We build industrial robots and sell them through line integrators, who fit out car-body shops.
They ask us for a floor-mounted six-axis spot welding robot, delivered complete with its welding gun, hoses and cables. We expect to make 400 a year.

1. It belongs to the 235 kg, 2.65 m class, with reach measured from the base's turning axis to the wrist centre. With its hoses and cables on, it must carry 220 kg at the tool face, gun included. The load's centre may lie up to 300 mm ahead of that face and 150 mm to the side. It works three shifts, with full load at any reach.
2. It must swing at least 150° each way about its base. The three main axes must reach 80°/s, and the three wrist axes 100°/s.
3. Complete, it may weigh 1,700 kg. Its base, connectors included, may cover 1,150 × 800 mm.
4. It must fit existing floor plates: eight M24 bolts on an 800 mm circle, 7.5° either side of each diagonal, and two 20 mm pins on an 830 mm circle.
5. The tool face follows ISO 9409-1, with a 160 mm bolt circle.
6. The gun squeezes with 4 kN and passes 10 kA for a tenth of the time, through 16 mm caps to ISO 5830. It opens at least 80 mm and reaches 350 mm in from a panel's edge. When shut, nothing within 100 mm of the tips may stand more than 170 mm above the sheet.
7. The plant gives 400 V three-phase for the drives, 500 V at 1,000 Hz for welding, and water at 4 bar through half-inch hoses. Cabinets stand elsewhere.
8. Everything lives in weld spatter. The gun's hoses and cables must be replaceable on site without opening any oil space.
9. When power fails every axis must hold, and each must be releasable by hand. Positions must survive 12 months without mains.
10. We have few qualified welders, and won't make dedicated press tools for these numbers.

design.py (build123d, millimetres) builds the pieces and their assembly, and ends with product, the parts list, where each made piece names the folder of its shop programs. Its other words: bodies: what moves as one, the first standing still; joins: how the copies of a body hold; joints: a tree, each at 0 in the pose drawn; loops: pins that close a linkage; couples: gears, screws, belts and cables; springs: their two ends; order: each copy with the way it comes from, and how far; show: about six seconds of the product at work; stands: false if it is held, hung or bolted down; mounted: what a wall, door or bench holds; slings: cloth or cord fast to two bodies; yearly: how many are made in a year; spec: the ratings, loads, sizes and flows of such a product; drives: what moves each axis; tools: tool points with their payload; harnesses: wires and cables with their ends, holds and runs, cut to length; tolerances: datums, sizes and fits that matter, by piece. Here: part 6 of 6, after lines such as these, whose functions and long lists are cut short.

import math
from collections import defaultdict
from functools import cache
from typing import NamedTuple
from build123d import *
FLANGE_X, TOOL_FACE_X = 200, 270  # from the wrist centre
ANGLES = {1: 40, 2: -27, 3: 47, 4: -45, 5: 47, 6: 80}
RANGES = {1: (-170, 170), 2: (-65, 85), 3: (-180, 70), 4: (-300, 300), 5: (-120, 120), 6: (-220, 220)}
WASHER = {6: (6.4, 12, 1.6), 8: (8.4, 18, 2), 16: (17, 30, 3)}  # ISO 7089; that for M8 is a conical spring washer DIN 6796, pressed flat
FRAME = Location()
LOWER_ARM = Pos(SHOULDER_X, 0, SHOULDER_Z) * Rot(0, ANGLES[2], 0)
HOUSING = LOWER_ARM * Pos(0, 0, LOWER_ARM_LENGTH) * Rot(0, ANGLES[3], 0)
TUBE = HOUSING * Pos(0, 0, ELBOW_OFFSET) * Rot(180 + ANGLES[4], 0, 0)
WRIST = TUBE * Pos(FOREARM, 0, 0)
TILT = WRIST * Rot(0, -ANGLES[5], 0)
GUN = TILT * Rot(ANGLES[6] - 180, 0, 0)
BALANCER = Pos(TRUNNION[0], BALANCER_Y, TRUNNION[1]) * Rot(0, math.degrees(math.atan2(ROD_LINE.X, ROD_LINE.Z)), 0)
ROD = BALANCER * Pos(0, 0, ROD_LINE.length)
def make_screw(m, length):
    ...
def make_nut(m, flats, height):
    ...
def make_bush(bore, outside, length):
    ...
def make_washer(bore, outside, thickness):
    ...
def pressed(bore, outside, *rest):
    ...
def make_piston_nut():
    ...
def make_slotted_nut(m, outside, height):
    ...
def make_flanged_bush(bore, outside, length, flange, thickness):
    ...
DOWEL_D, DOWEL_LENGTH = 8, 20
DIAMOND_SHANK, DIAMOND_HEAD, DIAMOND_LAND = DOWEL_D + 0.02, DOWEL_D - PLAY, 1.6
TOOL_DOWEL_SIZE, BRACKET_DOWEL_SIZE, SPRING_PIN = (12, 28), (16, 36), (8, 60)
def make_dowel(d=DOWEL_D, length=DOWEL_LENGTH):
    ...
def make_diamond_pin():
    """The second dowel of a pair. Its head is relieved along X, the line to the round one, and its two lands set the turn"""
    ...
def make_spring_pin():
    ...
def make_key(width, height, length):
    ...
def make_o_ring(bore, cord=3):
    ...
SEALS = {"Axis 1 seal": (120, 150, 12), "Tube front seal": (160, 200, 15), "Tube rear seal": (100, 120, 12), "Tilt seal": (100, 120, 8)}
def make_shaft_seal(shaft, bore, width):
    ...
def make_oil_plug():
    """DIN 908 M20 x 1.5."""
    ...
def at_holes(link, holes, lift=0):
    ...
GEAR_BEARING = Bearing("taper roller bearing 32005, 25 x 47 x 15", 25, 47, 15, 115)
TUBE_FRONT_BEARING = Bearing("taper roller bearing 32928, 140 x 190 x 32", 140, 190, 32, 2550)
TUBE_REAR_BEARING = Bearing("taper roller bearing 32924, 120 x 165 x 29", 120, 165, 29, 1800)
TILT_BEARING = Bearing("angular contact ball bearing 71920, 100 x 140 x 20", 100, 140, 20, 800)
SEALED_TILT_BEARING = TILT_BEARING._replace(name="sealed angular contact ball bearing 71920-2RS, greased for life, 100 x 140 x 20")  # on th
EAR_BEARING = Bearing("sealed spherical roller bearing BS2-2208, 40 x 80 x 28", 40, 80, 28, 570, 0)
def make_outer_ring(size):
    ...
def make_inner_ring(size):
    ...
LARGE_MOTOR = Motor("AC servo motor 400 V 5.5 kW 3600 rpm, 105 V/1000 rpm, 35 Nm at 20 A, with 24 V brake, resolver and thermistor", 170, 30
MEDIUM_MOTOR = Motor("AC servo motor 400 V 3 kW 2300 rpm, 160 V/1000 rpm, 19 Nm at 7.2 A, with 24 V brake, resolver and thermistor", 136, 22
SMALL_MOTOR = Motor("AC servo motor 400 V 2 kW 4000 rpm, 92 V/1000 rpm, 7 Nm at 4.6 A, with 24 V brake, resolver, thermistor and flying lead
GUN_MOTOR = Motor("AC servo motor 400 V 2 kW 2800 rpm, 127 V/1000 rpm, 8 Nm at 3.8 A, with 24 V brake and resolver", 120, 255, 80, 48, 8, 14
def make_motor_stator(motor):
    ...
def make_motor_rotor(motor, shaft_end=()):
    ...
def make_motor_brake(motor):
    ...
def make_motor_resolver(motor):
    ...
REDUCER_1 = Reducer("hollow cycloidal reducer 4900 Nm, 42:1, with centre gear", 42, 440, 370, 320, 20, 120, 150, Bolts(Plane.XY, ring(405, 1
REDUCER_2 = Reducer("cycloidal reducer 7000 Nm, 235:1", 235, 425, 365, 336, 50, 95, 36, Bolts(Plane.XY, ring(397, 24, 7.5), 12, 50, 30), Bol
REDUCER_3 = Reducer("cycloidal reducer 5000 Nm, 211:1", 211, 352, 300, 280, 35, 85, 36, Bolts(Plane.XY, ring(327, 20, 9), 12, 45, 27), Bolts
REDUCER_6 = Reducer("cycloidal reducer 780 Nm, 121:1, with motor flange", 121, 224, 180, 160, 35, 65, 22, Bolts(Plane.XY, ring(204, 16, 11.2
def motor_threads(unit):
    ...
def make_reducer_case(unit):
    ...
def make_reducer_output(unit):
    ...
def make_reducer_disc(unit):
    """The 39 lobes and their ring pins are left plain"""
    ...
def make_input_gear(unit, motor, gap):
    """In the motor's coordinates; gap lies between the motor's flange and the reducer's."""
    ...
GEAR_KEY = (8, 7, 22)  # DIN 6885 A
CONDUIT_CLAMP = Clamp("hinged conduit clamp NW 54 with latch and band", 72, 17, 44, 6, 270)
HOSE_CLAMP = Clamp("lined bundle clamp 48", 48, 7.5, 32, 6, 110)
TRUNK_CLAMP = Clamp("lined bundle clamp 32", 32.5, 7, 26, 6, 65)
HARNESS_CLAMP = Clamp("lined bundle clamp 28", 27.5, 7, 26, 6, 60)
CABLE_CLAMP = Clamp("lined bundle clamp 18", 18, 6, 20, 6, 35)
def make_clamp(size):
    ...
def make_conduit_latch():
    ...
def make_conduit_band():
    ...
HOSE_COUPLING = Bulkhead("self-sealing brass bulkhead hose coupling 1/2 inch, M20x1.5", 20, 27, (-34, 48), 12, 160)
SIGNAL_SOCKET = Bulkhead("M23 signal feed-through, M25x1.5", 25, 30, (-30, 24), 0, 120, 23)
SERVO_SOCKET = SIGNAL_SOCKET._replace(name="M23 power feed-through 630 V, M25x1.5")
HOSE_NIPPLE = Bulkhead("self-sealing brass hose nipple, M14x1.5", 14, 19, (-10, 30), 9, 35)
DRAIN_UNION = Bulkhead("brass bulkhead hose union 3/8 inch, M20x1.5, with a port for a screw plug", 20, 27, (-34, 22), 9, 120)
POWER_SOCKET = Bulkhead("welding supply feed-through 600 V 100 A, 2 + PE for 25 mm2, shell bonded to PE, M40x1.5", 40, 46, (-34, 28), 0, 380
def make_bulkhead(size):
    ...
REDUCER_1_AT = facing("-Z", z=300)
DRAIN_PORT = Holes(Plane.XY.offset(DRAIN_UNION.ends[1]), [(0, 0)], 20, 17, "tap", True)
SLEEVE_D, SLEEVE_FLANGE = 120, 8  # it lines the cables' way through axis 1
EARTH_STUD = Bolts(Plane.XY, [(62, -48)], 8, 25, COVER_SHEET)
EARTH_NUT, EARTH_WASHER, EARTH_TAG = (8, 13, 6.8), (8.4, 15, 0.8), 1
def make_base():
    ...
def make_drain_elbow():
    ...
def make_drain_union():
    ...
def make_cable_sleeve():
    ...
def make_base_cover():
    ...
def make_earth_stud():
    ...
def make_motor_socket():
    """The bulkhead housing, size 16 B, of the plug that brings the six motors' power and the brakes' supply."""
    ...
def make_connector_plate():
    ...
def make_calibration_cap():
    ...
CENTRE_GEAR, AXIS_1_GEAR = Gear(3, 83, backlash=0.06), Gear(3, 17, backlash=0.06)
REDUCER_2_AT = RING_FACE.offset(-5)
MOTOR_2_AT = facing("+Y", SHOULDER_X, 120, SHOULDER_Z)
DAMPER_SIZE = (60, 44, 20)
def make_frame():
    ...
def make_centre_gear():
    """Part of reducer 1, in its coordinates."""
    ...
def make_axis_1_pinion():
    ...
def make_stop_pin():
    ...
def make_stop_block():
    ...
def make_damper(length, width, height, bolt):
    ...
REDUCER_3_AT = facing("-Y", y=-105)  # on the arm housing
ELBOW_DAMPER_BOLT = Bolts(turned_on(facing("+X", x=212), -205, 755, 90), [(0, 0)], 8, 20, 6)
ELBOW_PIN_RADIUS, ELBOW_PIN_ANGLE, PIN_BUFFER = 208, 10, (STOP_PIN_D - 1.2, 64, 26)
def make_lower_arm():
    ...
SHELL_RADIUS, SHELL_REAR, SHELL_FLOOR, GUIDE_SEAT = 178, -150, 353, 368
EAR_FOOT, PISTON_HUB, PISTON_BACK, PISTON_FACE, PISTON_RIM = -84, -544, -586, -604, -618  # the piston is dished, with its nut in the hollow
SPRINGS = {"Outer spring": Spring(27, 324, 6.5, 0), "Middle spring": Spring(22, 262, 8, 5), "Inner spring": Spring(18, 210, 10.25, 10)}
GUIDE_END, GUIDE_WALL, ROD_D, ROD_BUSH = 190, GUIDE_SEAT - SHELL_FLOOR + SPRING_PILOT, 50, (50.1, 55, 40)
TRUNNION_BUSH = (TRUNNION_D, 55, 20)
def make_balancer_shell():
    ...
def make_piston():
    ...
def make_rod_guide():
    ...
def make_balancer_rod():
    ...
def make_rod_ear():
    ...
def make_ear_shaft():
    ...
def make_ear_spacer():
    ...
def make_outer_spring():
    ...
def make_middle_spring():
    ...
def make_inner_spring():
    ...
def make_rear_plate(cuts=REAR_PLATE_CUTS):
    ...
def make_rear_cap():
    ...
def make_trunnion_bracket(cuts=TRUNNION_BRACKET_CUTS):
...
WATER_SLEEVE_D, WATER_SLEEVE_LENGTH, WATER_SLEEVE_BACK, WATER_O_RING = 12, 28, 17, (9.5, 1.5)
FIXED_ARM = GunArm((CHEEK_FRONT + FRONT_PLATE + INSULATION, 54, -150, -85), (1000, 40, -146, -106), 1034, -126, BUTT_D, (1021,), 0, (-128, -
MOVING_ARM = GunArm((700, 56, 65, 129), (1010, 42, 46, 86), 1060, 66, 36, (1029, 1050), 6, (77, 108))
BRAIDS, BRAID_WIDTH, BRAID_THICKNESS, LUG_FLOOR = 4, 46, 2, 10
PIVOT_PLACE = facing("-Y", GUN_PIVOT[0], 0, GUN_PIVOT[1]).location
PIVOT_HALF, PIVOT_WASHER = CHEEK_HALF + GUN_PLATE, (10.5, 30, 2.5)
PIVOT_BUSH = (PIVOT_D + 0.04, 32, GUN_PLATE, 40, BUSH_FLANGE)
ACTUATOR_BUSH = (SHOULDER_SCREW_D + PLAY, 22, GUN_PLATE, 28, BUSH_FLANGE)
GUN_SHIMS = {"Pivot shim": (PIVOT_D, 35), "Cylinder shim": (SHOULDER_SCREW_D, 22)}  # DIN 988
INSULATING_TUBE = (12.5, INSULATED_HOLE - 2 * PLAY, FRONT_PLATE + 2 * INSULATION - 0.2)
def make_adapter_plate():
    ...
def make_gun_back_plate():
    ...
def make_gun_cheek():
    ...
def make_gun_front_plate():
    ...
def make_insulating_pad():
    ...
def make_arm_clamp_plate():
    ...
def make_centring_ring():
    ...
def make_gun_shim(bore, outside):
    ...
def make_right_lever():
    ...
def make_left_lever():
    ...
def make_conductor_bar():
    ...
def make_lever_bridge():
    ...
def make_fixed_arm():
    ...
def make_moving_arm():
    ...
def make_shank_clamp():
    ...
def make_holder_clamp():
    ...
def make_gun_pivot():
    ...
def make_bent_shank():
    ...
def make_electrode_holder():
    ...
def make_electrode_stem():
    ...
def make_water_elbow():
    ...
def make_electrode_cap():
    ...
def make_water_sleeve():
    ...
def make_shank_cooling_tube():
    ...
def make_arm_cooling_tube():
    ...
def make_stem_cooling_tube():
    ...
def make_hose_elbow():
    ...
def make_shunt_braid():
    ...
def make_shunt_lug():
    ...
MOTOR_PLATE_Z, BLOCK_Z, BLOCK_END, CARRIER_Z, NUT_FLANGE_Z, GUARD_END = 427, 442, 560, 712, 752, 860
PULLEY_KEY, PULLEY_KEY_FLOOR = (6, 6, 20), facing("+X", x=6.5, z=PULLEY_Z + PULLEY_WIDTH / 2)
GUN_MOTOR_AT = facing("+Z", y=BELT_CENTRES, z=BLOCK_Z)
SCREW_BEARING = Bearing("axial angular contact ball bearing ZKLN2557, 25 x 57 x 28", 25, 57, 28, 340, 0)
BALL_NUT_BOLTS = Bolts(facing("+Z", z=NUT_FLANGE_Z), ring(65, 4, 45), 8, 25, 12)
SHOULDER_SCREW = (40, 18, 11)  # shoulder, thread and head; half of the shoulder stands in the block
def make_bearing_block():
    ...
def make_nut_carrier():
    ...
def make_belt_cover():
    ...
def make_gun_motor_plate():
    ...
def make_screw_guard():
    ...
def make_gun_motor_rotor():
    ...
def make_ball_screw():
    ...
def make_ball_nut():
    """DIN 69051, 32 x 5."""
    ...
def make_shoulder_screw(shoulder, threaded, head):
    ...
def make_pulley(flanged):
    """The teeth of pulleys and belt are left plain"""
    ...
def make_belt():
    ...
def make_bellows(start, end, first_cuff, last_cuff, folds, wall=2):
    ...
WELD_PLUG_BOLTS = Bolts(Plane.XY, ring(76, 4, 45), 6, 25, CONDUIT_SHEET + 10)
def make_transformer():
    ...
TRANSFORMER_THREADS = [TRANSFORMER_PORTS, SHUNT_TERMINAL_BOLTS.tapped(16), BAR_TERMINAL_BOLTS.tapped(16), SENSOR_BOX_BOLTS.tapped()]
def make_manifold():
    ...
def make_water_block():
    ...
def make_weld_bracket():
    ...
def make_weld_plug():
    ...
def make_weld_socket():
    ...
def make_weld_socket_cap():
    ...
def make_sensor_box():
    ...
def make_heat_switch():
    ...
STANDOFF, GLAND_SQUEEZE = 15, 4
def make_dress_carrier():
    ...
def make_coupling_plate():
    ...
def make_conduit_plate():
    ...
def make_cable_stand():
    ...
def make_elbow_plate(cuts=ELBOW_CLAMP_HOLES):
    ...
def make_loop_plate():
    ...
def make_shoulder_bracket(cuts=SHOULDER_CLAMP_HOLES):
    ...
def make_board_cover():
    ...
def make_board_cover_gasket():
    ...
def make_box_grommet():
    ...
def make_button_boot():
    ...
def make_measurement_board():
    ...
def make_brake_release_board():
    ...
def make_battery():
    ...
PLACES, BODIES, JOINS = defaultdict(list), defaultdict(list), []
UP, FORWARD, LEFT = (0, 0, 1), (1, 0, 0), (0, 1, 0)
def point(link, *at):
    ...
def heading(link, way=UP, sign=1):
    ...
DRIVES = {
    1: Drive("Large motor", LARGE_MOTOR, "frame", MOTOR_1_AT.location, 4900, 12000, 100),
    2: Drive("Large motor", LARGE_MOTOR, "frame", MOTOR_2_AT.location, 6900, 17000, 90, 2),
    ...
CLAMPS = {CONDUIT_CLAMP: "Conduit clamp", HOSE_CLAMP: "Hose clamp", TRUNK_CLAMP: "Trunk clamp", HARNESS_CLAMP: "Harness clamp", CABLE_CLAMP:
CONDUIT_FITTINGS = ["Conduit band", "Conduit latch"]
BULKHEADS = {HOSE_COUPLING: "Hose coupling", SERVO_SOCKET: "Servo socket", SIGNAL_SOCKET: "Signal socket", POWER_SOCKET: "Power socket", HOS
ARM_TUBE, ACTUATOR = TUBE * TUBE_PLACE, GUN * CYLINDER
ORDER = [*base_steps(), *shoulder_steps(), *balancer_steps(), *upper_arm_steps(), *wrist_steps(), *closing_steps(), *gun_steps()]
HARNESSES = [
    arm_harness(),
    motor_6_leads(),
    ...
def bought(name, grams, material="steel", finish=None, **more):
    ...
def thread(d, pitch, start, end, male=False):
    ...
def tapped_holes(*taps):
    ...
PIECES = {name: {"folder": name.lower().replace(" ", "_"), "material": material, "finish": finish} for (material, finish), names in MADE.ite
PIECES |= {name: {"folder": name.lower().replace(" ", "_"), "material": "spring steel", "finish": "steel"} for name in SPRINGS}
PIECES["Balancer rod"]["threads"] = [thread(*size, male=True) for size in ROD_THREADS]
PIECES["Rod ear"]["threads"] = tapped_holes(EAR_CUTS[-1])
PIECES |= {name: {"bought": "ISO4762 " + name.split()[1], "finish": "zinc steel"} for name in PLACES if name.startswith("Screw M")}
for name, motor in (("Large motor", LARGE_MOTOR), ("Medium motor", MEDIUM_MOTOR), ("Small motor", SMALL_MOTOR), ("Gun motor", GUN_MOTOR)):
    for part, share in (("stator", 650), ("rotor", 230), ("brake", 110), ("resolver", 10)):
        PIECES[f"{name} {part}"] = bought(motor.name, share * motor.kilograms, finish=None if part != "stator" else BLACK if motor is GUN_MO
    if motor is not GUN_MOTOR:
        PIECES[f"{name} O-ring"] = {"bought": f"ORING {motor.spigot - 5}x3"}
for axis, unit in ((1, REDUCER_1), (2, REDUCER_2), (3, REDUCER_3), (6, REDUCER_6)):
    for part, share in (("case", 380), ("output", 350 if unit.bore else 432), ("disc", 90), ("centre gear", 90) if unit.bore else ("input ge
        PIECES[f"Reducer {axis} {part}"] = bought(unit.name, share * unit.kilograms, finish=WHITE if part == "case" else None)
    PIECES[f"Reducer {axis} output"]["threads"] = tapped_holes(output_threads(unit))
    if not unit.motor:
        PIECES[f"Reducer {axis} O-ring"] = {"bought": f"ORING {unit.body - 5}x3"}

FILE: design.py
PIECES["Reducer 6 case"]["threads"] = tapped_holes(motor_threads(REDUCER_6))

for name, size in (("Gear", GEAR_BEARING), ("Tube front", TUBE_FRONT_BEARING), ("Tube rear", TUBE_REAR_BEARING), ("Tilt", TILT_BEARING), ("Sealed tilt", SEALED_TILT_BEARING), ("Ear", EAR_BEARING), ("Screw", SCREW_BEARING)):
    PIECES |= {f"{name} bearing {part} ring": bought(size.name, share * size.grams, "bearing steel 100Cr6", "steel") for part, share in (("outer", 0.4), ("inner", 0.6))}

PIECES |= {name: bought(size.name, size.grams, *(("PA6", "black plastic") if size is CONDUIT_CLAMP else ("aluminium",))) for size, name in CLAMPS.items()}
PIECES |= {name: bought(size.name, size.grams, "brass", "brass" if size.bore else "nickel", threads=[thread(size.thread, 1.5, size.ends[0], 0, True)]) for size, name in BULKHEADS.items()}
PIECES |= {name: bought(CONDUIT_CLAMP.name, 25, "stainless steel 304", "stainless steel") for name in CONDUIT_FITTINGS}
PIECES["Drain union"]["threads"] += tapped_holes(DRAIN_PORT)
PIECES |= {name: bought("rotary shaft seal {} x {} x {}, type A, nbr".format(*size), 0.08 * size[0] * size[2], "rubber NBR") for name, size in SEALS.items()}
PIECES |= {
    "Sleeve O-ring": {"bought": f"ORING {SLEEVE_D - 5}x3"},
    "Dowel": {"bought": f"ISO2338 {DOWEL_D}x{DOWEL_LENGTH}"},
    "Diamond pin": bought(f"diamond dowel pin, hardened and ground, shank {DOWEL_D} p6, head {DIAMOND_HEAD:g}, {DOWEL_LENGTH} long", 6),
    "Tool dowel": {"bought": "ISO2338 {}x{}".format(*TOOL_DOWEL_SIZE)},
    "Bracket dowel": {"bought": "ISO2338 {}x{}".format(*BRACKET_DOWEL_SIZE)},
    "Spring pin": bought("slotted spring pin ISO 8752 {} x {}, heavy duty".format(*SPRING_PIN), 14, "spring steel", "blackened steel"),
    "Gear shim": bought("shim ring 37 x 47 x 0.5, DIN 988", 3),
    "Tilt shim": bought("shim ring 100 x 120 x 0.5, DIN 988", 14),
    **{f"Washer M{m}": {"bought": f"ISO7089 M{m}", "finish": "zinc steel"} for m in (6, 16)},
    "Washer M8": bought("conical spring washer DIN 6796, M8", 3, "spring steel", "zinc steel"),
    **{name: bought(f"shim ring {bore} x {outside} x {GUN_SHIM}, DIN 988", outside / 10) for name, (bore, outside) in GUN_SHIMS.items()},
    "Earth stud": {"bought": f"ISO4762 M{EARTH_STUD.m}x{EARTH_STUD.length}", "finish": "zinc steel"},
    "Earth washer": bought("serrated lock washer DIN 6798 A, M8", 1, "spring steel", "zinc steel"),
    "Nut M4": {"bought": "ISO4032 M4", "finish": "zinc steel"},
    "Motor socket": bought("heavy-duty bulkhead housing 16 B with modular insert, 28 poles, 500 V, 16 and 40 A", 320, "aluminium"),
    "Earth nut": {"bought": "ISO4032 M8", "finish": "brass"},
    "Button boot": bought("push-button sealing boot for a 13 mm hole", 1, "rubber EPDM"),
    "Drain elbow": bought("swivelling brass hose elbow 3/8 inch with sealing ring, M20x1.5", 190, "brass", threads=[thread(DRAIN_UNION.thread, 1.5, -14, 0, True)]),
    "Water O-ring": {"bought": "ORING {}x{}".format(*WATER_O_RING)},
    "Hose elbow": bought("swivelling brass hose elbow with sealing ring, M14x1.5", 55, "brass", threads=[thread(HOSE_NIPPLE.thread, 1.5, HOSE_NIPPLE.ends[0], 0, True)]),
    **{f"{name} cooling tube": bought(f"{name.lower()} cooling tube 6 x 4 with plug, cut to length", 8, "PA12", "white plastic", flexible=True) for name in ("Shank", "Arm")},
    "Stem cooling tube": bought("tube 6 x 4, cut to length", 2, "PA12", "white plastic"),
    "Piston nut": {"bought": "ISO7040 M24"},
    "Lock nut M20": {"bought": "ISO4035 M20x1.5", "finish": "brass"},
    **{f"Lock nut M{m}": bought(f"lock nut M{m}x1.5", 1.1 * m, "brass", "nickel", threads=[thread(m, 1.5, 0, 10)]) for m in (25, 40)},
    "Tube nut": bought("self-locking slotted nut M110x2, 145 x 21", 1050, threads=[thread(110, 2, 0, 21)]),
    "Screw lock nut": bought("self-locking slotted nut GUK 5, M25x1.5", 35, threads=[thread(25, 1.5, 0, 10.5)]),
    "Gear key": bought("parallel key DIN6885 A {} x {} x {}".format(*GEAR_KEY), 9),
    "Tube key": bought("parallel key DIN6885 A {} x {} x {}".format(*TUBE_KEY), 67),
    "Oil plug": bought("screw plug DIN 908 M20x1.5 with captive seal", 45, finish="zinc steel", threads=[thread(20, 1.5, -14, 0, True)]),
    "Calibration cap": bought("protective plug 20, with grip and loop", 12, "LDPE", "#1c2350 plastic"),
    "Trunnion cap": bought("protective plug 55, domed", 50, "LDPE", "#e2e2e0 plastic"),
    "Sealing cap": bought("sealing cap 50 x 8", 14, "rubber NBR"),
    "Box grommet": bought("split sealing gland for a 50 mm hole, pierced for each cable", 45, "rubber EPDM"),
    "Wrist gland": bought("split slide-in sealing gland 28 x 28, pierced for each cable", 20, "rubber NBR"),
    "Damper": bought("stop buffer 60 x 44 x 20 on a steel foot", 90, "TPU", "dark grey plastic"),
    "Tilt buffer": bought("stop buffer 40 x 18 x 15 on a steel foot", 20, "TPU", "dark grey plastic"),
    "Stop pin buffer": bought("hollow polyurethane buffer 40 x 64 x 26", 60, "TPU", "dark grey plastic"),
    "Wear tube": bought("polyurethane wear tube 101 x 92, cut to length", 480, "TPU", "black plastic"),
    "Edge strip": bought("self-gripping polyurethane edge protector for an 11 mm wall, cut to length", 70, "TPU", "black plastic"),
    "Rod bush": bought("plain bush 50 x 55 x 40, PTFE lined", 120, "bronze"),
    "Trunnion bush": bought("plain bush 50 x 55 x 20, PTFE lined", 60, "bronze"),
    "Pivot bush": bought("insulating flanged bush 25 x 32 x 19, wound glass-epoxy, PTFE lined", 13, "FR4", "brown plastic"),
    "Cylinder bush": bought("flanged bush 16 x 22 x 19", 36, "bronze"),
    "Insulating tube": bought("glass-epoxy insulating tube for M12, cut to length", 3, "FR4", "brown plastic"),
    "Pivot washer": bought("washer ISO 7093 M10", 12, finish="zinc steel"),
    "Shoulder screw": bought("shoulder screw 16 x 40, M12, ISO 7379", 110, threads=[thread(12, 1.75, -SHOULDER_SCREW[1], 0, True)]),
    "Standoff": bought("hexagon standoff M3 x 15, tapped through", 2, "brass", threads=[thread(3, 0.5, 0, STANDOFF)]),
    "Battery": bought("lithium primary battery pack 3.6 V 7.2 Ah, fused, with lead", 90, "ABS", "black plastic"),
    "Ball screw": bought("ball screw and nut 32 x 5, thread 330 long, 18.8 kN", 2160, threads=[thread(25, 1.5, BLOCK_Z - 13, BLOCK_Z, True)]),
    "Ball nut": bought("ball screw and nut 32 x 5, thread 330 long, 18.8 kN", 700),
    "Pulley": bought("flanged timing pulley HTD 5M, 40 teeth, bore 20, keyway", 380),
    "Motor pulley": bought("plain timing pulley HTD 5M, 40 teeth, bore 20, keyway", 360),
    "Pulley key": bought("parallel key DIN6885 A {} x {} x {}".format(*PULLEY_KEY), 5),
    "Belt": bought("timing belt HTD 5M, 20 wide, 425 long", 30, "rubber", flexible=True),
    "Screw bellows": bought("round bellows 50 x 72 x 164, coated fabric", 70, "fabric", "black rubber"),
    "Tail bellows": bought("round bellows 43 x 72 x 96", 60, "rubber NBR"),
    "Electrode cap": bought("electrode cap 16, CuCrZr, ISO 5830", 28, "copper"),
    "Shunt braid": bought("shunt of four copper braids 46 x 2 with pressed, silvered lugs", 140, "copper webbing", "copper"),
    "Shunt lug": bought("shunt of four copper braids 46 x 2 with pressed, silvered lugs", 130, "copper"),
    "Transformer": bought("welding transformer with rectifier, 1000 Hz, 500 V to 9 V, 90 kVA, water-cooled, with thermostats on winding and diodes", 27000, "aluminium", threads=tapped_holes(*TRANSFORMER_THREADS)),
    "Weld plug": bought("angled primary circuit plug 600 V 135 A, 2 + PE", 550, "PA6", "black plastic"),
    "Weld socket": bought("primary circuit socket 600 V 135 A, 2 + PE, in its junction housing", 900, "aluminium", threads=tapped_holes(WELD_PLUG_BOLTS.tapped(14))),
    "Weld socket cap": bought("protective cap 70", 20, "LDPE", "#7a2a22 plastic"),
    "Sensor box": bought("sensor box 24 V, six M12 ports", 220, "PA6", "black plastic"),
    "Heat switch": bought("contact temperature switch 24 V, 70 C", 90, "PA6", "#d2b21e plastic"),
}


def hinge(name, on, moves, link, way=UP, **more):
    return {"name": name, "type": "hinge", "on": on, "moves": moves, "at": point(link), "axis": heading(link, way), **more}


def couple(follows, drive, ratio, *between, **more):
    return {"follows": follows, "drive": drive, "ratio": ratio, "between": [f"{piece}-1" for piece in between], **more}


def move(seconds, gun, *angles):
    return {"move": {f"axis {axis}": angle - ANGLES[axis] for axis, angle in enumerate(angles, 1)} | {"gun stroke": gun}, "seconds": seconds}


LINKS = ["base", "frame", "lower arm", "arm housing", "wrist", "tilt housing", "gun"]
AXES = {1: (FRAME, UP), 2: (LOWER_ARM, LEFT), 3: (HOUSING, LEFT), 4: (TUBE, FORWARD), 5: (WRIST, (0, -1, 0)), 6: (TILT * Pos(FLANGE_X, 0, 0), FORWARD)}
# The stroke ends where the tips meet; the screw is 15 longer, for the spring of the arms and the wear of the caps
GUN_SHUT = math.floor(10 * (MOVING_TIP - FIXED_TIP) * (NUT_PIVOT[1] - GUN_PIVOT[1]) / (TIP_X - GUN_PIVOT[0]) - 2) / 10
GUN_OPEN = GUN_SHUT - GUN_STROKE

if __name__ == "__main__":
    assembly = Compound(children=[
        *[place * make_base() for place in PLACES["Base"]],  # Base
        *[place * make_frame() for place in PLACES["Frame"]],  # Frame
        *[place * make_shaft_seal(*SEALS["Axis 1 seal"]) for place in PLACES["Axis 1 seal"]],  # Axis 1 seal
        *[place * make_reducer_case(REDUCER_1) for place in PLACES["Reducer 1 case"]],  # Reducer 1 case
        *[place * make_reducer_output(REDUCER_1) for place in PLACES["Reducer 1 output"]],  # Reducer 1 output
        *[place * make_reducer_disc(REDUCER_1) for place in PLACES["Reducer 1 disc"]],  # Reducer 1 disc
        *[place * make_centre_gear() for place in PLACES["Reducer 1 centre gear"]],  # Reducer 1 centre gear
        *[place * make_o_ring(REDUCER_1.body - 5) for place in PLACES["Reducer 1 O-ring"]],  # Reducer 1 O-ring
        *[place * make_stop_pin() for place in PLACES["Stop pin"]],  # Stop pin
        *[place * make_cable_sleeve() for place in PLACES["Cable sleeve"]],  # Cable sleeve
        *[place * make_o_ring(SLEEVE_D - 5) for place in PLACES["Sleeve O-ring"]],  # Sleeve O-ring
        *[place * make_washer(*WASHER[6]) for place in PLACES["Washer M6"]],  # Washer M6
        *[place * make_clamp(HARNESS_CLAMP) for place in PLACES["Harness clamp"]],  # Harness clamp
        *[place * make_clamp(HOSE_CLAMP) for place in PLACES["Hose clamp"]],  # Hose clamp
        *[place * make_clamp(TRUNK_CLAMP) for place in PLACES["Trunk clamp"]],  # Trunk clamp
        *[place * make_calibration_cap() for place in PLACES["Calibration cap"]],  # Calibration cap
        *[place * make_connector_plate() for place in PLACES["Connector plate"]],  # Connector plate
        *[place * make_earth_stud() for place in PLACES["Earth stud"]],  # Earth stud
        *[place * make_washer(*EARTH_WASHER) for place in PLACES["Earth washer"]],  # Earth washer
        *[place * make_nut(*EARTH_NUT) for place in PLACES["Earth nut"]],  # Earth nut
        *[place * make_bulkhead(HOSE_COUPLING) for place in PLACES["Hose coupling"]],  # Hose coupling
        *[place * make_drain_union() for place in PLACES["Drain union"]],  # Drain union
        *[place * make_drain_elbow() for place in PLACES["Drain elbow"]],  # Drain elbow
        *[place * make_nut(20, 30, 10) for place in PLACES["Lock nut M20"]],  # Lock nut M20
        *[place * make_bulkhead(SIGNAL_SOCKET) for place in PLACES["Signal socket"]],  # Signal socket
        *[place * make_bulkhead(SERVO_SOCKET) for place in PLACES["Servo socket"]],  # Servo socket
        *[place * make_nut(25, 30, 10) for place in PLACES["Lock nut M25"]],  # Lock nut M25
        *[place * make_motor_socket() for place in PLACES["Motor socket"]],  # Motor socket
        *[place * make_nut(4, 7, 3.2) for place in PLACES["Nut M4"]],  # Nut M4

        *[place * make_bulkhead(POWER_SOCKET) for place in PLACES["Power socket"]],  # Power socket
        *[place * make_nut(40, 46, 10) for place in PLACES["Lock nut M40"]],  # Lock nut M40
        *[place * make_motor_stator(LARGE_MOTOR) for place in PLACES["Large motor stator"]],  # Large motor stator
        *[place * make_motor_brake(LARGE_MOTOR) for place in PLACES["Large motor brake"]],  # Large motor brake
        *[place * make_motor_resolver(LARGE_MOTOR) for place in PLACES["Large motor resolver"]],  # Large motor resolver
        *[place * make_motor_rotor(LARGE_MOTOR) for place in PLACES["Large motor rotor"]],  # Large motor rotor
        *[place * make_o_ring(LARGE_MOTOR.spigot - 5) for place in PLACES["Large motor O-ring"]],  # Large motor O-ring
        *[place * make_axis_1_pinion() for place in PLACES["Axis 1 pinion"]],  # Axis 1 pinion
        *[place * make_damper(*DAMPER_SIZE, ELBOW_DAMPER_BOLT) for place in PLACES["Damper"]],  # Damper
        *[place * make_stop_block() for place in PLACES["Stop block"]],  # Stop block
        *[place * make_bush(*PIN_BUFFER) for place in PLACES["Stop pin buffer"]],  # Stop pin buffer
        *[place * make_damper(*TILT_BUFFER, TILT_BUFFER_BOLTS[0]) for place in PLACES["Tilt buffer"]],  # Tilt buffer
        *[place * make_reducer_case(REDUCER_2) for place in PLACES["Reducer 2 case"]],  # Reducer 2 case
        *[place * make_reducer_output(REDUCER_2) for place in PLACES["Reducer 2 output"]],  # Reducer 2 output
        *[place * make_reducer_disc(REDUCER_2) for place in PLACES["Reducer 2 disc"]],  # Reducer 2 disc
        *[place * make_input_gear(REDUCER_2, LARGE_MOTOR, (MOTOR_2_AT.origin - REDUCER_2_AT.origin).length) for place in PLACES["Reducer 2 input gear"]],  # Reducer 2 input gear
        *[place * make_o_ring(REDUCER_2.body - 5) for place in PLACES["Reducer 2 O-ring"]],  # Reducer 2 O-ring
        *[place * make_oil_plug() for place in PLACES["Oil plug"]],  # Oil plug
        *[place * make_cable_stand() for place in PLACES["Cable stand"]],  # Cable stand
        *[place * make_lower_arm() for place in PLACES["Lower arm"]],  # Lower arm
        *[place * make_shoulder_bracket() for place in PLACES["Shoulder bracket"]],  # Shoulder bracket
        *[place * make_rod_guide() for place in PLACES["Rod guide"]],  # Rod guide
        *[place * make_bush(*pressed(*ROD_BUSH)) for place in PLACES["Rod bush"]],  # Rod bush
        *[place * make_balancer_rod() for place in PLACES["Balancer rod"]],  # Balancer rod
        *[place * make_piston() for place in PLACES["Piston"]],  # Piston
        *[place * make_piston_nut() for place in PLACES["Piston nut"]],  # Piston nut
        *[place * make_balancer_shell() for place in PLACES["Balancer shell"]],  # Balancer shell
        *[place * make_outer_spring() for place in PLACES["Outer spring"]],  # Outer spring
        *[place * make_middle_spring() for place in PLACES["Middle spring"]],  # Middle spring
        *[place * make_inner_spring() for place in PLACES["Inner spring"]],  # Inner spring
        *[place * make_rod_ear() for place in PLACES["Rod ear"]],  # Rod ear
        *[place * make_outer_ring(EAR_BEARING) for place in PLACES["Ear bearing outer ring"]],  # Ear bearing outer ring
        *[place * make_inner_ring(EAR_BEARING) for place in PLACES["Ear bearing inner ring"]],  # Ear bearing inner ring
        *[place * make_ear_spacer() for place in PLACES["Ear spacer"]],  # Ear spacer
        *[place * make_rear_plate() for place in PLACES["Rear plate"]],  # Rear plate
        *[place * make_rear_cap() for place in PLACES["Rear cap"]],  # Rear cap
        *[place * make_ear_shaft() for place in PLACES["Ear shaft"]],  # Ear shaft
        *[place * make_dowel(*BRACKET_DOWEL_SIZE) for place in PLACES["Bracket dowel"]],  # Bracket dowel
        *[place * make_trunnion_bracket() for place in PLACES["Trunnion bracket"]],  # Trunnion bracket
        *[place * make_bush(*pressed(*TRUNNION_BUSH)) for place in PLACES["Trunnion bush"]],  # Trunnion bush
        *[place * make_trunnion_cap() for place in PLACES["Trunnion cap"]],  # Trunnion cap
        *[place * make_washer(*WASHER[16]) for place in PLACES["Washer M16"]],  # Washer M16
        *[place * make_conduit_plate() for place in PLACES["Conduit plate"]],  # Conduit plate
        *[place * make_clamp(CONDUIT_CLAMP) for place in PLACES["Conduit clamp"]],  # Conduit clamp
        *[place * make_conduit_band() for place in PLACES["Conduit band"]],  # Conduit band
        *[place * make_conduit_latch() for place in PLACES["Conduit latch"]],  # Conduit latch
        *[place * make_axis_4_shaft() for place in PLACES["Axis 4 shaft"]],  # Axis 4 shaft
        *[place * make_key(*GEAR_KEY) for place in PLACES["Gear key"]],  # Gear key
        *[place * make_axis_4_first_wheel() for place in PLACES["Axis 4 first wheel"]],  # Axis 4 first wheel
        *[place * make_outer_ring(GEAR_BEARING) for place in PLACES["Gear bearing outer ring"]],  # Gear bearing outer ring
        *[place * make_inner_ring(GEAR_BEARING) for place in PLACES["Gear bearing inner ring"]],  # Gear bearing inner ring
        *[place * make_washer(*GEAR_SHIM) for place in PLACES["Gear shim"]],  # Gear shim
        *[place * make_arm_housing() for place in PLACES["Arm housing"]],  # Arm housing
        *[place * make_reducer_case(REDUCER_3) for place in PLACES["Reducer 3 case"]],  # Reducer 3 case
        *[place * make_reducer_output(REDUCER_3) for place in PLACES["Reducer 3 output"]],  # Reducer 3 output
        *[place * make_reducer_disc(REDUCER_3) for place in PLACES["Reducer 3 disc"]],  # Reducer 3 disc
        *[place * make_input_gear(REDUCER_3, LARGE_MOTOR, (MOTOR_3_AT.origin - REDUCER_3_AT.origin).length) for place in PLACES["Reducer 3 input gear"]],  # Reducer 3 input gear
        *[place * make_o_ring(REDUCER_3.body - 5) for place in PLACES["Reducer 3 O-ring"]],  # Reducer 3 O-ring
        *[place * make_arm_tube() for place in PLACES["Arm tube"]],  # Arm tube
        *[place * make_shaft_seal(*SEALS["Tube front seal"]) for place in PLACES["Tube front seal"]],  # Tube front seal
        *[place * make_outer_ring(TUBE_FRONT_BEARING) for place in PLACES["Tube front bearing outer ring"]],  # Tube front bearing outer ring
        *[place * make_inner_ring(TUBE_FRONT_BEARING) for place in PLACES["Tube front bearing inner ring"]],  # Tube front bearing inner ring
        *[place * make_clamp(CABLE_CLAMP) for place in PLACES["Cable clamp"]],  # Cable clamp
        *[place * make_tube_pad() for place in PLACES["Tube pad"]],  # Tube pad
        *[place * make_tube_liner() for place in PLACES["Tube liner"]],  # Tube liner
        *[place * make_wear_tube() for place in PLACES["Wear tube"]],  # Wear tube
        *[place * make_edge_strip() for place in PLACES["Edge strip"]],  # Edge strip
        *[place * make_outer_ring(TUBE_REAR_BEARING) for place in PLACES["Tube rear bearing outer ring"]],  # Tube rear bearing outer ring
        *[place * make_inner_ring(TUBE_REAR_BEARING) for place in PLACES["Tube rear bearing inner ring"]],  # Tube rear bearing inner ring
        *[place * make_tube_spacer() for place in PLACES["Tube spacer"]],  # Tube spacer
        *[place * make_key(*TUBE_KEY) for place in PLACES["Tube key"]],  # Tube key
        *[place * make_axis_4_wheel() for place in PLACES["Axis 4 wheel"]],  # Axis 4 wheel
        *[place * make_slotted_nut(110, 145, 21) for place in PLACES["Tube nut"]],  # Tube nut
        *[place * make_dowel() for place in PLACES["Dowel"]],  # Dowel
        *[place * make_diamond_pin() for place in PLACES["Diamond pin"]],  # Diamond pin
        *[place * make_gear_cover_gasket() for place in PLACES["Gear cover gasket"]],  # Gear cover gasket
        *[place * make_gear_cover() for place in PLACES["Gear cover"]],  # Gear cover
        *[place * make_shaft_seal(*SEALS["Tube rear seal"]) for place in PLACES["Tube rear seal"]],  # Tube rear seal
        *[place * make_cable_hood() for place in PLACES["Cable hood"]],  # Cable hood
        *[place * make_motor_stator(MEDIUM_MOTOR) for place in PLACES["Medium motor stator"]],  # Medium motor stator
        *[place * make_motor_brake(MEDIUM_MOTOR) for place in PLACES["Medium motor brake"]],  # Medium motor brake
        *[place * make_motor_resolver(MEDIUM_MOTOR) for place in PLACES["Medium motor resolver"]],  # Medium motor resolver
        *[place * make_motor_rotor(MEDIUM_MOTOR) for place in PLACES["Medium motor rotor"]],  # Medium motor rotor
        *[place * make_o_ring(MEDIUM_MOTOR.spigot - 5) for place in PLACES["Medium motor O-ring"]],  # Medium motor O-ring
        *[place * make_axis_4_pinion() for place in PLACES["Axis 4 pinion"]],  # Axis 4 pinion
        *[place * make_elbow_plate() for place in PLACES["Elbow plate"]],  # Elbow plate
        *[place * make_loop_plate() for place in PLACES["Loop plate"]],  # Loop plate
        *[place * make_axis_5_first_shaft() for place in PLACES["Axis 5 first shaft"]],  # Axis 5 first shaft
        *[place * make_axis_5_first_wheel() for place in PLACES["Axis 5 first wheel"]],  # Axis 5 first wheel
        *[place * make_axis_5_second_shaft() for place in PLACES["Axis 5 second shaft"]],  # Axis 5 second shaft
        *[place * make_axis_5_second_wheel() for place in PLACES["Axis 5 second wheel"]],  # Axis 5 second wheel
        *[place * make_wrist_housing() for place in PLACES["Wrist housing"]],  # Wrist housing
        *[place * make_shaft_seal(*SEALS["Tilt seal"]) for place in PLACES["Tilt seal"]],  # Tilt seal
        *[place * make_outer_ring(TILT_BEARING) for place in PLACES["Tilt bearing outer ring"]],  # Tilt bearing outer ring
        *[place * make_inner_ring(TILT_BEARING) for place in PLACES["Tilt bearing inner ring"]],  # Tilt bearing inner ring
        *[place * make_outer_ring(SEALED_TILT_BEARING) for place in PLACES["Sealed tilt bearing outer ring"]],  # Sealed tilt bearing outer ring
        *[place * make_inner_ring(SEALED_TILT_BEARING) for place in PLACES["Sealed tilt bearing inner ring"]],  # Sealed tilt bearing inner ring
        *[place * make_washer(*TILT_SHIM) for place in PLACES["Tilt shim"]],  # Tilt shim
        *[place * make_tilt_housing() for place in PLACES["Tilt housing"]],  # Tilt housing
        *[place * make_reducer_case(REDUCER_6) for place in PLACES["Reducer 6 case"]],  # Reducer 6 case
        *[place * make_reducer_output(REDUCER_6) for place in PLACES["Reducer 6 output"]],  # Reducer 6 output
        *[place * make_reducer_disc(REDUCER_6) for place in PLACES["Reducer 6 disc"]],  # Reducer 6 disc
        *[place * make_input_gear(REDUCER_6, SMALL_MOTOR, (MOTOR_6_AT.origin - REDUCER_6_AT.origin).length) for place in PLACES["Reducer 6 input gear"]],  # Reducer 6 input gear
        *[place * make_motor_stator(SMALL_MOTOR) for place in PLACES["Small motor stator"]],  # Small motor stator
        *[place * make_motor_brake(SMALL_MOTOR) for place in PLACES["Small motor brake"]],  # Small motor brake
        *[place * make_motor_resolver(SMALL_MOTOR) for place in PLACES["Small motor resolver"]],  # Small motor resolver
        *[place * make_motor_rotor(SMALL_MOTOR) for place in PLACES["Small motor rotor"]],  # Small motor rotor
        *[place * make_o_ring(SMALL_MOTOR.spigot - 5) for place in PLACES["Small motor O-ring"]],  # Small motor O-ring
        *[place * make_motor_cap() for place in PLACES["Motor cap"]],  # Motor cap
        *[place * make_tilt_trunnion() for place in PLACES["Tilt trunnion"]],  # Tilt trunnion
        *[place * make_axis_5_wheel() for place in PLACES["Axis 5 wheel"]],  # Axis 5 wheel
        *[place * make_spring_pin() for place in PLACES["Spring pin"]],  # Spring pin
        *[place * make_sealing_cap() for place in PLACES["Sealing cap"]],  # Sealing cap
        *[place * make_axis_5_pinion() for place in PLACES["Axis 5 pinion"]],  # Axis 5 pinion
        *[place * make_wrist_cover_gasket() for place in PLACES["Wrist cover gasket"]],  # Wrist cover gasket
        *[place * make_wrist_cover() for place in PLACES["Wrist cover"]],  # Wrist cover
        *[place * make_wrist_gland() for place in PLACES["Wrist gland"]],  # Wrist gland
        *[place * make_turning_disc() for place in PLACES["Turning disc"]],  # Turning disc
        *[place * make_measurement_board() for place in PLACES["Measurement board"]],  # Measurement board
        *[place * make_battery() for place in PLACES["Battery"]],  # Battery
        *[place * make_box_grommet() for place in PLACES["Box grommet"]],  # Box grommet
        *[place * make_dress_carrier() for place in PLACES["Dress carrier"]],  # Dress carrier
        *[place * make_coupling_plate() for place in PLACES["Coupling plate"]],  # Coupling plate
        *[place * make_board_cover_gasket() for place in PLACES["Board cover gasket"]],  # Board cover gasket
        *[place * make_board_cover() for place in PLACES["Board cover"]],  # Board cover
        *[place * make_button_boot() for place in PLACES["Button boot"]],  # Button boot
        *[place * make_nut(3, 5.5, STANDOFF) for place in PLACES["Standoff"]],  # Standoff
        *[place * make_brake_release_board() for place in PLACES["Brake release board"]],  # Brake release board
        *[place * make_cable_cover_gasket() for place in PLACES["Cable cover gasket"]],  # Cable cover gasket
        *[place * make_cable_cover() for place in PLACES["Cable cover"]],  # Cable cover
        *[place * make_base_cover() for place in PLACES["Base cover"]],  # Base cover
        *[place * make_transformer() for place in PLACES["Transformer"]],  # Transformer
        *[place * make_gun_cheek() for place in PLACES["Gun cheek"]],  # Gun cheek
        *[place * make_flanged_bush(*pressed(*ACTUATOR_BUSH)) for place in PLACES["Cylinder bush"]],  # Cylinder bush
        *[place * make_lever_bridge() for place in PLACES["Lever bridge"]],  # Lever bridge
        *[place * make_moving_arm() for place in PLACES["Moving arm"]],  # Moving arm
        *[place * make_dowel(*TOOL_DOWEL_SIZE) for place in PLACES["Tool dowel"]],  # Tool dowel
        *[place * make_right_lever() for place in PLACES["Right lever"]],  # Right lever
        *[place * make_flanged_bush(*pressed(*PIVOT_BUSH)) for place in PLACES["Pivot bush"]],  # Pivot bush
        *[place * make_left_lever() for place in PLACES["Left lever"]],  # Left lever
        *[place * make_shunt_braid() for place in PLACES["Shunt braid"]],  # Shunt braid
        *[place * make_shunt_lug() for place in PLACES["Shunt lug"]],  # Shunt lug
        *[place * make_o_ring(*WATER_O_RING) for place in PLACES["Water O-ring"]],  # Water O-ring
        *[place * make_water_sleeve() for place in PLACES["Water sleeve"]],  # Water sleeve
        *[place * make_electrode_holder() for place in PLACES["Electrode holder"]],  # Electrode holder
        *[place * make_holder_clamp() for place in PLACES["Holder clamp"]],  # Holder clamp
        *[place * make_arm_cooling_tube() for place in PLACES["Arm cooling tube"]],  # Arm cooling tube
        *[place * make_water_elbow() for place in PLACES["Water elbow"]],  # Water elbow
        *[place * make_stem_cooling_tube() for place in PLACES["Stem cooling tube"]],  # Stem cooling tube
        *[place * make_electrode_stem() for place in PLACES["Electrode stem"]],  # Electrode stem
        *[place * make_electrode_cap() for place in PLACES["Electrode cap"]],  # Electrode cap
        *[place * make_gun_pivot() for place in PLACES["Gun pivot"]],  # Gun pivot
        *[place * make_washer(*PIVOT_WASHER) for place in PLACES["Pivot washer"]],  # Pivot washer
        *[place * make_gun_front_plate() for place in PLACES["Gun front plate"]],  # Gun front plate
        *[place * make_bush(*INSULATING_TUBE) for place in PLACES["Insulating tube"]],  # Insulating tube
        *[place * make_insulating_pad() for place in PLACES["Insulating pad"]],  # Insulating pad
        *[place * make_arm_clamp_plate() for place in PLACES["Arm clamp plate"]],  # Arm clamp plate
        *[place * make_fixed_arm() for place in PLACES["Fixed arm"]],  # Fixed arm
        *[place * make_washer(*WASHER[8]) for place in PLACES["Washer M8"]],  # Washer M8
        *[place * make_bent_shank() for place in PLACES["Bent shank"]],  # Bent shank
        *[place * make_shank_cooling_tube() for place in PLACES["Shank cooling tube"]],  # Shank cooling tube
        *[place * make_shank_clamp() for place in PLACES["Shank clamp"]],  # Shank clamp
        *[place * make_conductor_bar() for place in PLACES["Conductor bar"]],  # Conductor bar
        *[place * make_gun_back_plate() for place in PLACES["Gun back plate"]],  # Gun back plate
        *[place * make_bearing_block() for place in PLACES["Bearing block"]],  # Bearing block
        *[place * make_outer_ring(SCREW_BEARING) for place in PLACES["Screw bearing outer ring"]],  # Screw bearing outer ring
        *[place * make_inner_ring(SCREW_BEARING) for place in PLACES["Screw bearing inner ring"]],  # Screw bearing inner ring
        *[place * make_bellows(BLOCK_END - 12, CARRIER_Z, 45.7, 48.8, 8) for place in PLACES["Screw bellows"]],  # Screw bellows
        *[place * make_ball_screw() for place in PLACES["Ball screw"]],  # Ball screw
        *[place * make_ball_nut() for place in PLACES["Ball nut"]],  # Ball nut
        *[place * make_nut_carrier() for place in PLACES["Nut carrier"]],  # Nut carrier
        *[place * make_slotted_nut(25, 38, 10.5) for place in PLACES["Screw lock nut"]],  # Screw lock nut
        *[place * make_gun_motor_plate() for place in PLACES["Gun motor plate"]],  # Gun motor plate
        *[place * make_motor_stator(GUN_MOTOR) for place in PLACES["Gun motor stator"]],  # Gun motor stator
        *[place * make_motor_brake(GUN_MOTOR) for place in PLACES["Gun motor brake"]],  # Gun motor brake
        *[place * make_motor_resolver(GUN_MOTOR) for place in PLACES["Gun motor resolver"]],  # Gun motor resolver
        *[place * make_gun_motor_rotor() for place in PLACES["Gun motor rotor"]],  # Gun motor rotor
        *[place * make_key(*PULLEY_KEY) for place in PLACES["Pulley key"]],  # Pulley key
        *[place * make_pulley(True) for place in PLACES["Pulley"]],  # Pulley
        *[place * make_pulley(False) for place in PLACES["Motor pulley"]],  # Motor pulley
        *[place * make_belt() for place in PLACES["Belt"]],  # Belt
        *[place * make_belt_cover() for place in PLACES["Belt cover"]],  # Belt cover
        *[place * make_bellows(NUT_FLANGE_Z + BALL_NUT_BOLTS.grip, GUARD_END, 43, 50, 7) for place in PLACES["Tail bellows"]],  # Tail bellows
        *[place * make_screw_guard() for place in PLACES["Screw guard"]],  # Screw guard
        *[place * make_shoulder_screw(*SHOULDER_SCREW) for place in PLACES["Shoulder screw"]],  # Shoulder screw
        *[place * make_gun_shim(*GUN_SHIMS["Pivot shim"]) for place in PLACES["Pivot shim"]],  # Pivot shim
        *[place * make_gun_shim(*GUN_SHIMS["Cylinder shim"]) for place in PLACES["Cylinder shim"]],  # Cylinder shim
        *[place * make_water_block() for place in PLACES["Water block"]],  # Water block
        *[place * make_bulkhead(HOSE_NIPPLE) for place in PLACES["Hose nipple"]],  # Hose nipple
        *[place * make_heat_switch() for place in PLACES["Heat switch"]],  # Heat switch
        *[place * make_sensor_box() for place in PLACES["Sensor box"]],  # Sensor box
        *[place * make_weld_bracket() for place in PLACES["Weld bracket"]],  # Weld bracket
        *[place * make_weld_socket() for place in PLACES["Weld socket"]],  # Weld socket
        *[place * make_weld_socket_cap() for place in PLACES["Weld socket cap"]],  # Weld socket cap
        *[place * make_weld_plug() for place in PLACES["Weld plug"]],  # Weld plug
        *[place * make_adapter_plate() for place in PLACES["Adapter plate"]],  # Adapter plate
        *[place * make_centring_ring() for place in PLACES["Centring ring"]],  # Centring ring
        *[place * make_manifold() for place in PLACES["Manifold"]],  # Manifold
        *[place * make_hose_elbow() for place in PLACES["Hose elbow"]],  # Hose elbow
        *[place * make_screw(3, 6) for place in PLACES["Screw M3x6"]],  # Screw M3x6
        *[place * make_screw(4, 12) for place in PLACES["Screw M4x12"]],  # Screw M4x12
        *[place * make_screw(5, 16) for place in PLACES["Screw M5x16"]],  # Screw M5x16
        *[place * make_screw(6, 12) for place in PLACES["Screw M6x12"]],  # Screw M6x12
        *[place * make_screw(6, 16) for place in PLACES["Screw M6x16"]],  # Screw M6x16
        *[place * make_screw(6, 20) for place in PLACES["Screw M6x20"]],  # Screw M6x20
        *[place * make_screw(6, 25) for place in PLACES["Screw M6x25"]],  # Screw M6x25
        *[place * make_screw(6, 30) for place in PLACES["Screw M6x30"]],  # Screw M6x30
        *[place * make_screw(6, 40) for place in PLACES["Screw M6x40"]],  # Screw M6x40
        *[place * make_screw(8, 16) for place in PLACES["Screw M8x16"]],  # Screw M8x16
        *[place * make_screw(8, 20) for place in PLACES["Screw M8x20"]],  # Screw M8x20
        *[place * make_screw(8, 25) for place in PLACES["Screw M8x25"]],  # Screw M8x25
        *[place * make_screw(8, 30) for place in PLACES["Screw M8x30"]],  # Screw M8x30
        *[place * make_screw(8, 35) for place in PLACES["Screw M8x35"]],  # Screw M8x35
        *[place * make_screw(8, 40) for place in PLACES["Screw M8x40"]],  # Screw M8x40
        *[place * make_screw(10, 20) for place in PLACES["Screw M10x20"]],  # Screw M10x20
        *[place * make_screw(10, 25) for place in PLACES["Screw M10x25"]],  # Screw M10x25
        *[place * make_screw(10, 30) for place in PLACES["Screw M10x30"]],  # Screw M10x30
        *[place * make_screw(10, 35) for place in PLACES["Screw M10x35"]],  # Screw M10x35
        *[place * make_screw(10, 45) for place in PLACES["Screw M10x45"]],  # Screw M10x45
        *[place * make_screw(12, 25) for place in PLACES["Screw M12x25"]],  # Screw M12x25
        *[place * make_screw(12, 35) for place in PLACES["Screw M12x35"]],  # Screw M12x35
        *[place * make_screw(12, 40) for place in PLACES["Screw M12x40"]],  # Screw M12x40
        *[place * make_screw(12, 45) for place in PLACES["Screw M12x45"]],  # Screw M12x45
        *[place * make_screw(12, 50) for place in PLACES["Screw M12x50"]],  # Screw M12x50
        *[place * make_screw(12, 60) for place in PLACES["Screw M12x60"]],  # Screw M12x60
        *[place * make_screw(12, 70) for place in PLACES["Screw M12x70"]],  # Screw M12x70
        *[place * make_screw(12, 80) for place in PLACES["Screw M12x80"]],  # Screw M12x80
        *[place * make_screw(12, 120) for place in PLACES["Screw M12x120"]],  # Screw M12x120
        *[place * make_screw(12, 110) for place in PLACES["Screw M12x110"]],  # Screw M12x110
        *[place * make_screw(16, 50) for place in PLACES["Screw M16x50"]],  # Screw M16x50
        *[place * make_screw(16, 55) for place in PLACES["Screw M16x55"]],  # Screw M16x55
        *[place * make_screw(16, 60) for place in PLACES["Screw M16x60"]],  # Screw M16x60
        *[place * make_screw(16, 70) for place in PLACES["Screw M16x70"]],  # Screw M16x70
    ])

product = {
    "name": "Six-axis spot welding robot",
    "yearly": 400,
    "pieces": PIECES,
    "bodies": dict(BODIES),
    "joins": JOINS,
    "joints": [
        *(hinge(f"axis {axis}", *LINKS[axis - 1 : axis + 1], *AXES[axis], range=[end - ANGLES[axis] for end in RANGES[axis]]) for axis in AXES),
        *(hinge(f"rotor {axis}", drive.body, f"rotor {axis}", drive.place) for axis, drive in DRIVES.items()),
        hinge("centre gear", "frame", "centre gear", Pos(0, 0, REDUCER_1_AT.origin.Z)),
        hinge("axis 4 shaft", "arm housing", "axis 4 shaft", HOUSING * Pos(GEAR_CASE_FLOOR, *AXIS_4_SHAFT_SPOT), FORWARD),
        *(hinge(f"axis 5 {name} shaft", "wrist", f"axis 5 {name} shaft", WRIST * Pos(x, GEAR_FLOOR, 0), AXES[5][1]) for name, x in zip(("first", "second"), AXIS_5_X[1:])),
        hinge("balancer", "frame", "balancer", BALANCER, LEFT),
        hinge("balancer rod", "balancer", "balancer rod", ROD) | {"type": "slide"},
        hinge("gun lever", "gun", "gun lever", GUN * PIVOT_PLACE),
        hinge("gun cylinder", "gun", "gun cylinder", GUN * Pos(ACTUATOR_PIVOT[0], 0, ACTUATOR_PIVOT[1]), LEFT),
        hinge("gun stroke", "gun cylinder", "gun nut", ACTUATOR * Pos(0, 0, NUT_PIVOT[0]), range=[GUN_OPEN, GUN_SHUT]) | {"type": "slide"},
        hinge("gun screw", "gun cylinder", "gun screw", ACTUATOR * Pos(0, 0, BLOCK_Z)),
        hinge("gun rotor", "gun cylinder", "gun rotor", ACTUATOR * GUN_MOTOR_AT.location),
    ],
    "loops": [
        {"between": ["balancer rod", "lower arm"], "at": point(ROD), "axis": list(LEFT)},
        {"between": ["gun nut", "gun lever"], "at": point(ACTUATOR, 0, 0, NUT_PIVOT[0]), "axis": heading(GUN, LEFT)},
    ],

    "couples": [
        couple("centre gear", "axis 1", REDUCER_1.ratio, "Reducer 1 centre gear", "Reducer 1 output", unit=True),
        couple("rotor 1", "centre gear", -CENTRE_GEAR.teeth / AXIS_1_GEAR.teeth, "Axis 1 pinion", "Reducer 1 centre gear"),
        *(couple(f"rotor {axis}", f"axis {axis}", unit.ratio, f"Reducer {axis} input gear", f"Reducer {axis} output", unit=True) for axis, unit in ((2, REDUCER_2), (3, REDUCER_3), (6, REDUCER_6))),
        couple("axis 4 shaft", "axis 4", -AXIS_4_GEARS[3].teeth / AXIS_4_GEARS[2].teeth, "Axis 4 shaft", "Axis 4 wheel"),
        couple("rotor 4", "axis 4 shaft", -AXIS_4_GEARS[1].teeth / AXIS_4_GEARS[0].teeth, "Axis 4 pinion", "Axis 4 first wheel"),
        *(couple(follows, drive, -large.teeth / small.teeth, *pieces) for (small, large), (follows, drive, *pieces) in zip(AXIS_5_STAGES[::-1], (
            ("axis 5 second shaft", "axis 5", "Axis 5 second shaft", "Axis 5 wheel"),
            ("axis 5 first shaft", "axis 5 second shaft", "Axis 5 first shaft", "Axis 5 second wheel"),
            ("rotor 5", "axis 5 first shaft", "Axis 5 pinion", "Axis 5 first wheel"),
        ))),
        couple("gun screw", "gun stroke", -360 / 5, "Ball screw", "Ball nut", unit=True),
        {"follows": "gun rotor", "drive": "gun screw", "between": ["Motor pulley-1", "Pulley-1"], "belt": "Belt-1"},
    ],
    "springs": [{"copy": f"{name}-1", "from": ["balancer rod", point(ROD, 0, 0, PISTON_FACE + spring.rise)], "to": ["balancer", point(BALANCER, 0, 0, SHELL_FLOOR - spring.rise)]} for name, spring in SPRINGS.items()],
    "slings": [*([f"Shunt braid-{k + 1}", "gun lever", "gun"] for k in range(BRAIDS)), ["Screw bellows-1", "gun nut", "gun cylinder"]],
    "drives": [
        *({"joint": f"axis {axis}", "by": [drive.part("stator"), drive.part("rotor")], "rated": drive.rated, "peak": drive.peak, "speed": drive.speed, "brake": True} for axis, drive in DRIVES.items()),
        {"joint": "gun stroke", "by": ["Gun motor stator-1", "Gun motor rotor-1"], "rated": GUN_THRUST, "peak": 12000, "speed": 200, "brake": True},
    ],
    # The rated load with the dress pack, of which the gun is a part.
    "tools": [{"on": "Turning disc-1", "at": point(GUN, TOOL_FACE_X, 0, 0), "payload_kg": 220}],
    # Dowels that carry shear are all round. Their holes are reamed through both pieces while these are bolted together, and the pair is marked
    "tolerances": {"together": [["Frame", "Trunnion bracket"], ["Lever bridge", "Right lever"], ["Lever bridge", "Left lever"]]},
    "harnesses": HARNESSES,
    "order": ORDER,
    "show": [
        move(0.5, GUN_OPEN, *ANGLES.values()),
        move(1.6, GUN_OPEN, -10, 18, 12, 0, -30, 180),
        move(0.4, GUN_SHUT, -10, 18, 12, 0, -30, 180),
        move(0.4, GUN_OPEN, -10, 18, 12, 0, -30, 180),
        move(1.2, GUN_OPEN, 20, 5, -15, 35, 45, 110),
        move(0.4, GUN_SHUT, 20, 5, -15, 35, 45, 110),
        move(0.4, GUN_OPEN, 20, 5, -15, 35, 45, 110),
        move(1.5, 0, *ANGLES.values()),
    ],
    "stands": False,
    "mounted": ["Base-1"],
    # The arm weighs 1300 kg; 40 kg of dress pack and 100 kg of gun are estimates.
    "spec": {
        "grams": 1440000,
        "volts": 400,
        "work": [{"drive": "gun stroke", "by": "motor", "out": "gun lever", "travel": 12, "newtons": SQUEEZE * (TIP_X - GUN_PIVOT[0]), "rated": GUN_THRUST}],
        "flows": [{"of": "water", "bar": 4, **{end: point(place, 0, 0, -12) for end, place in zip(("in", "out"), at_holes(GUN, arm.ports))}} for arm in (FIXED_ARM, MOVING_ARM)],
    },
}
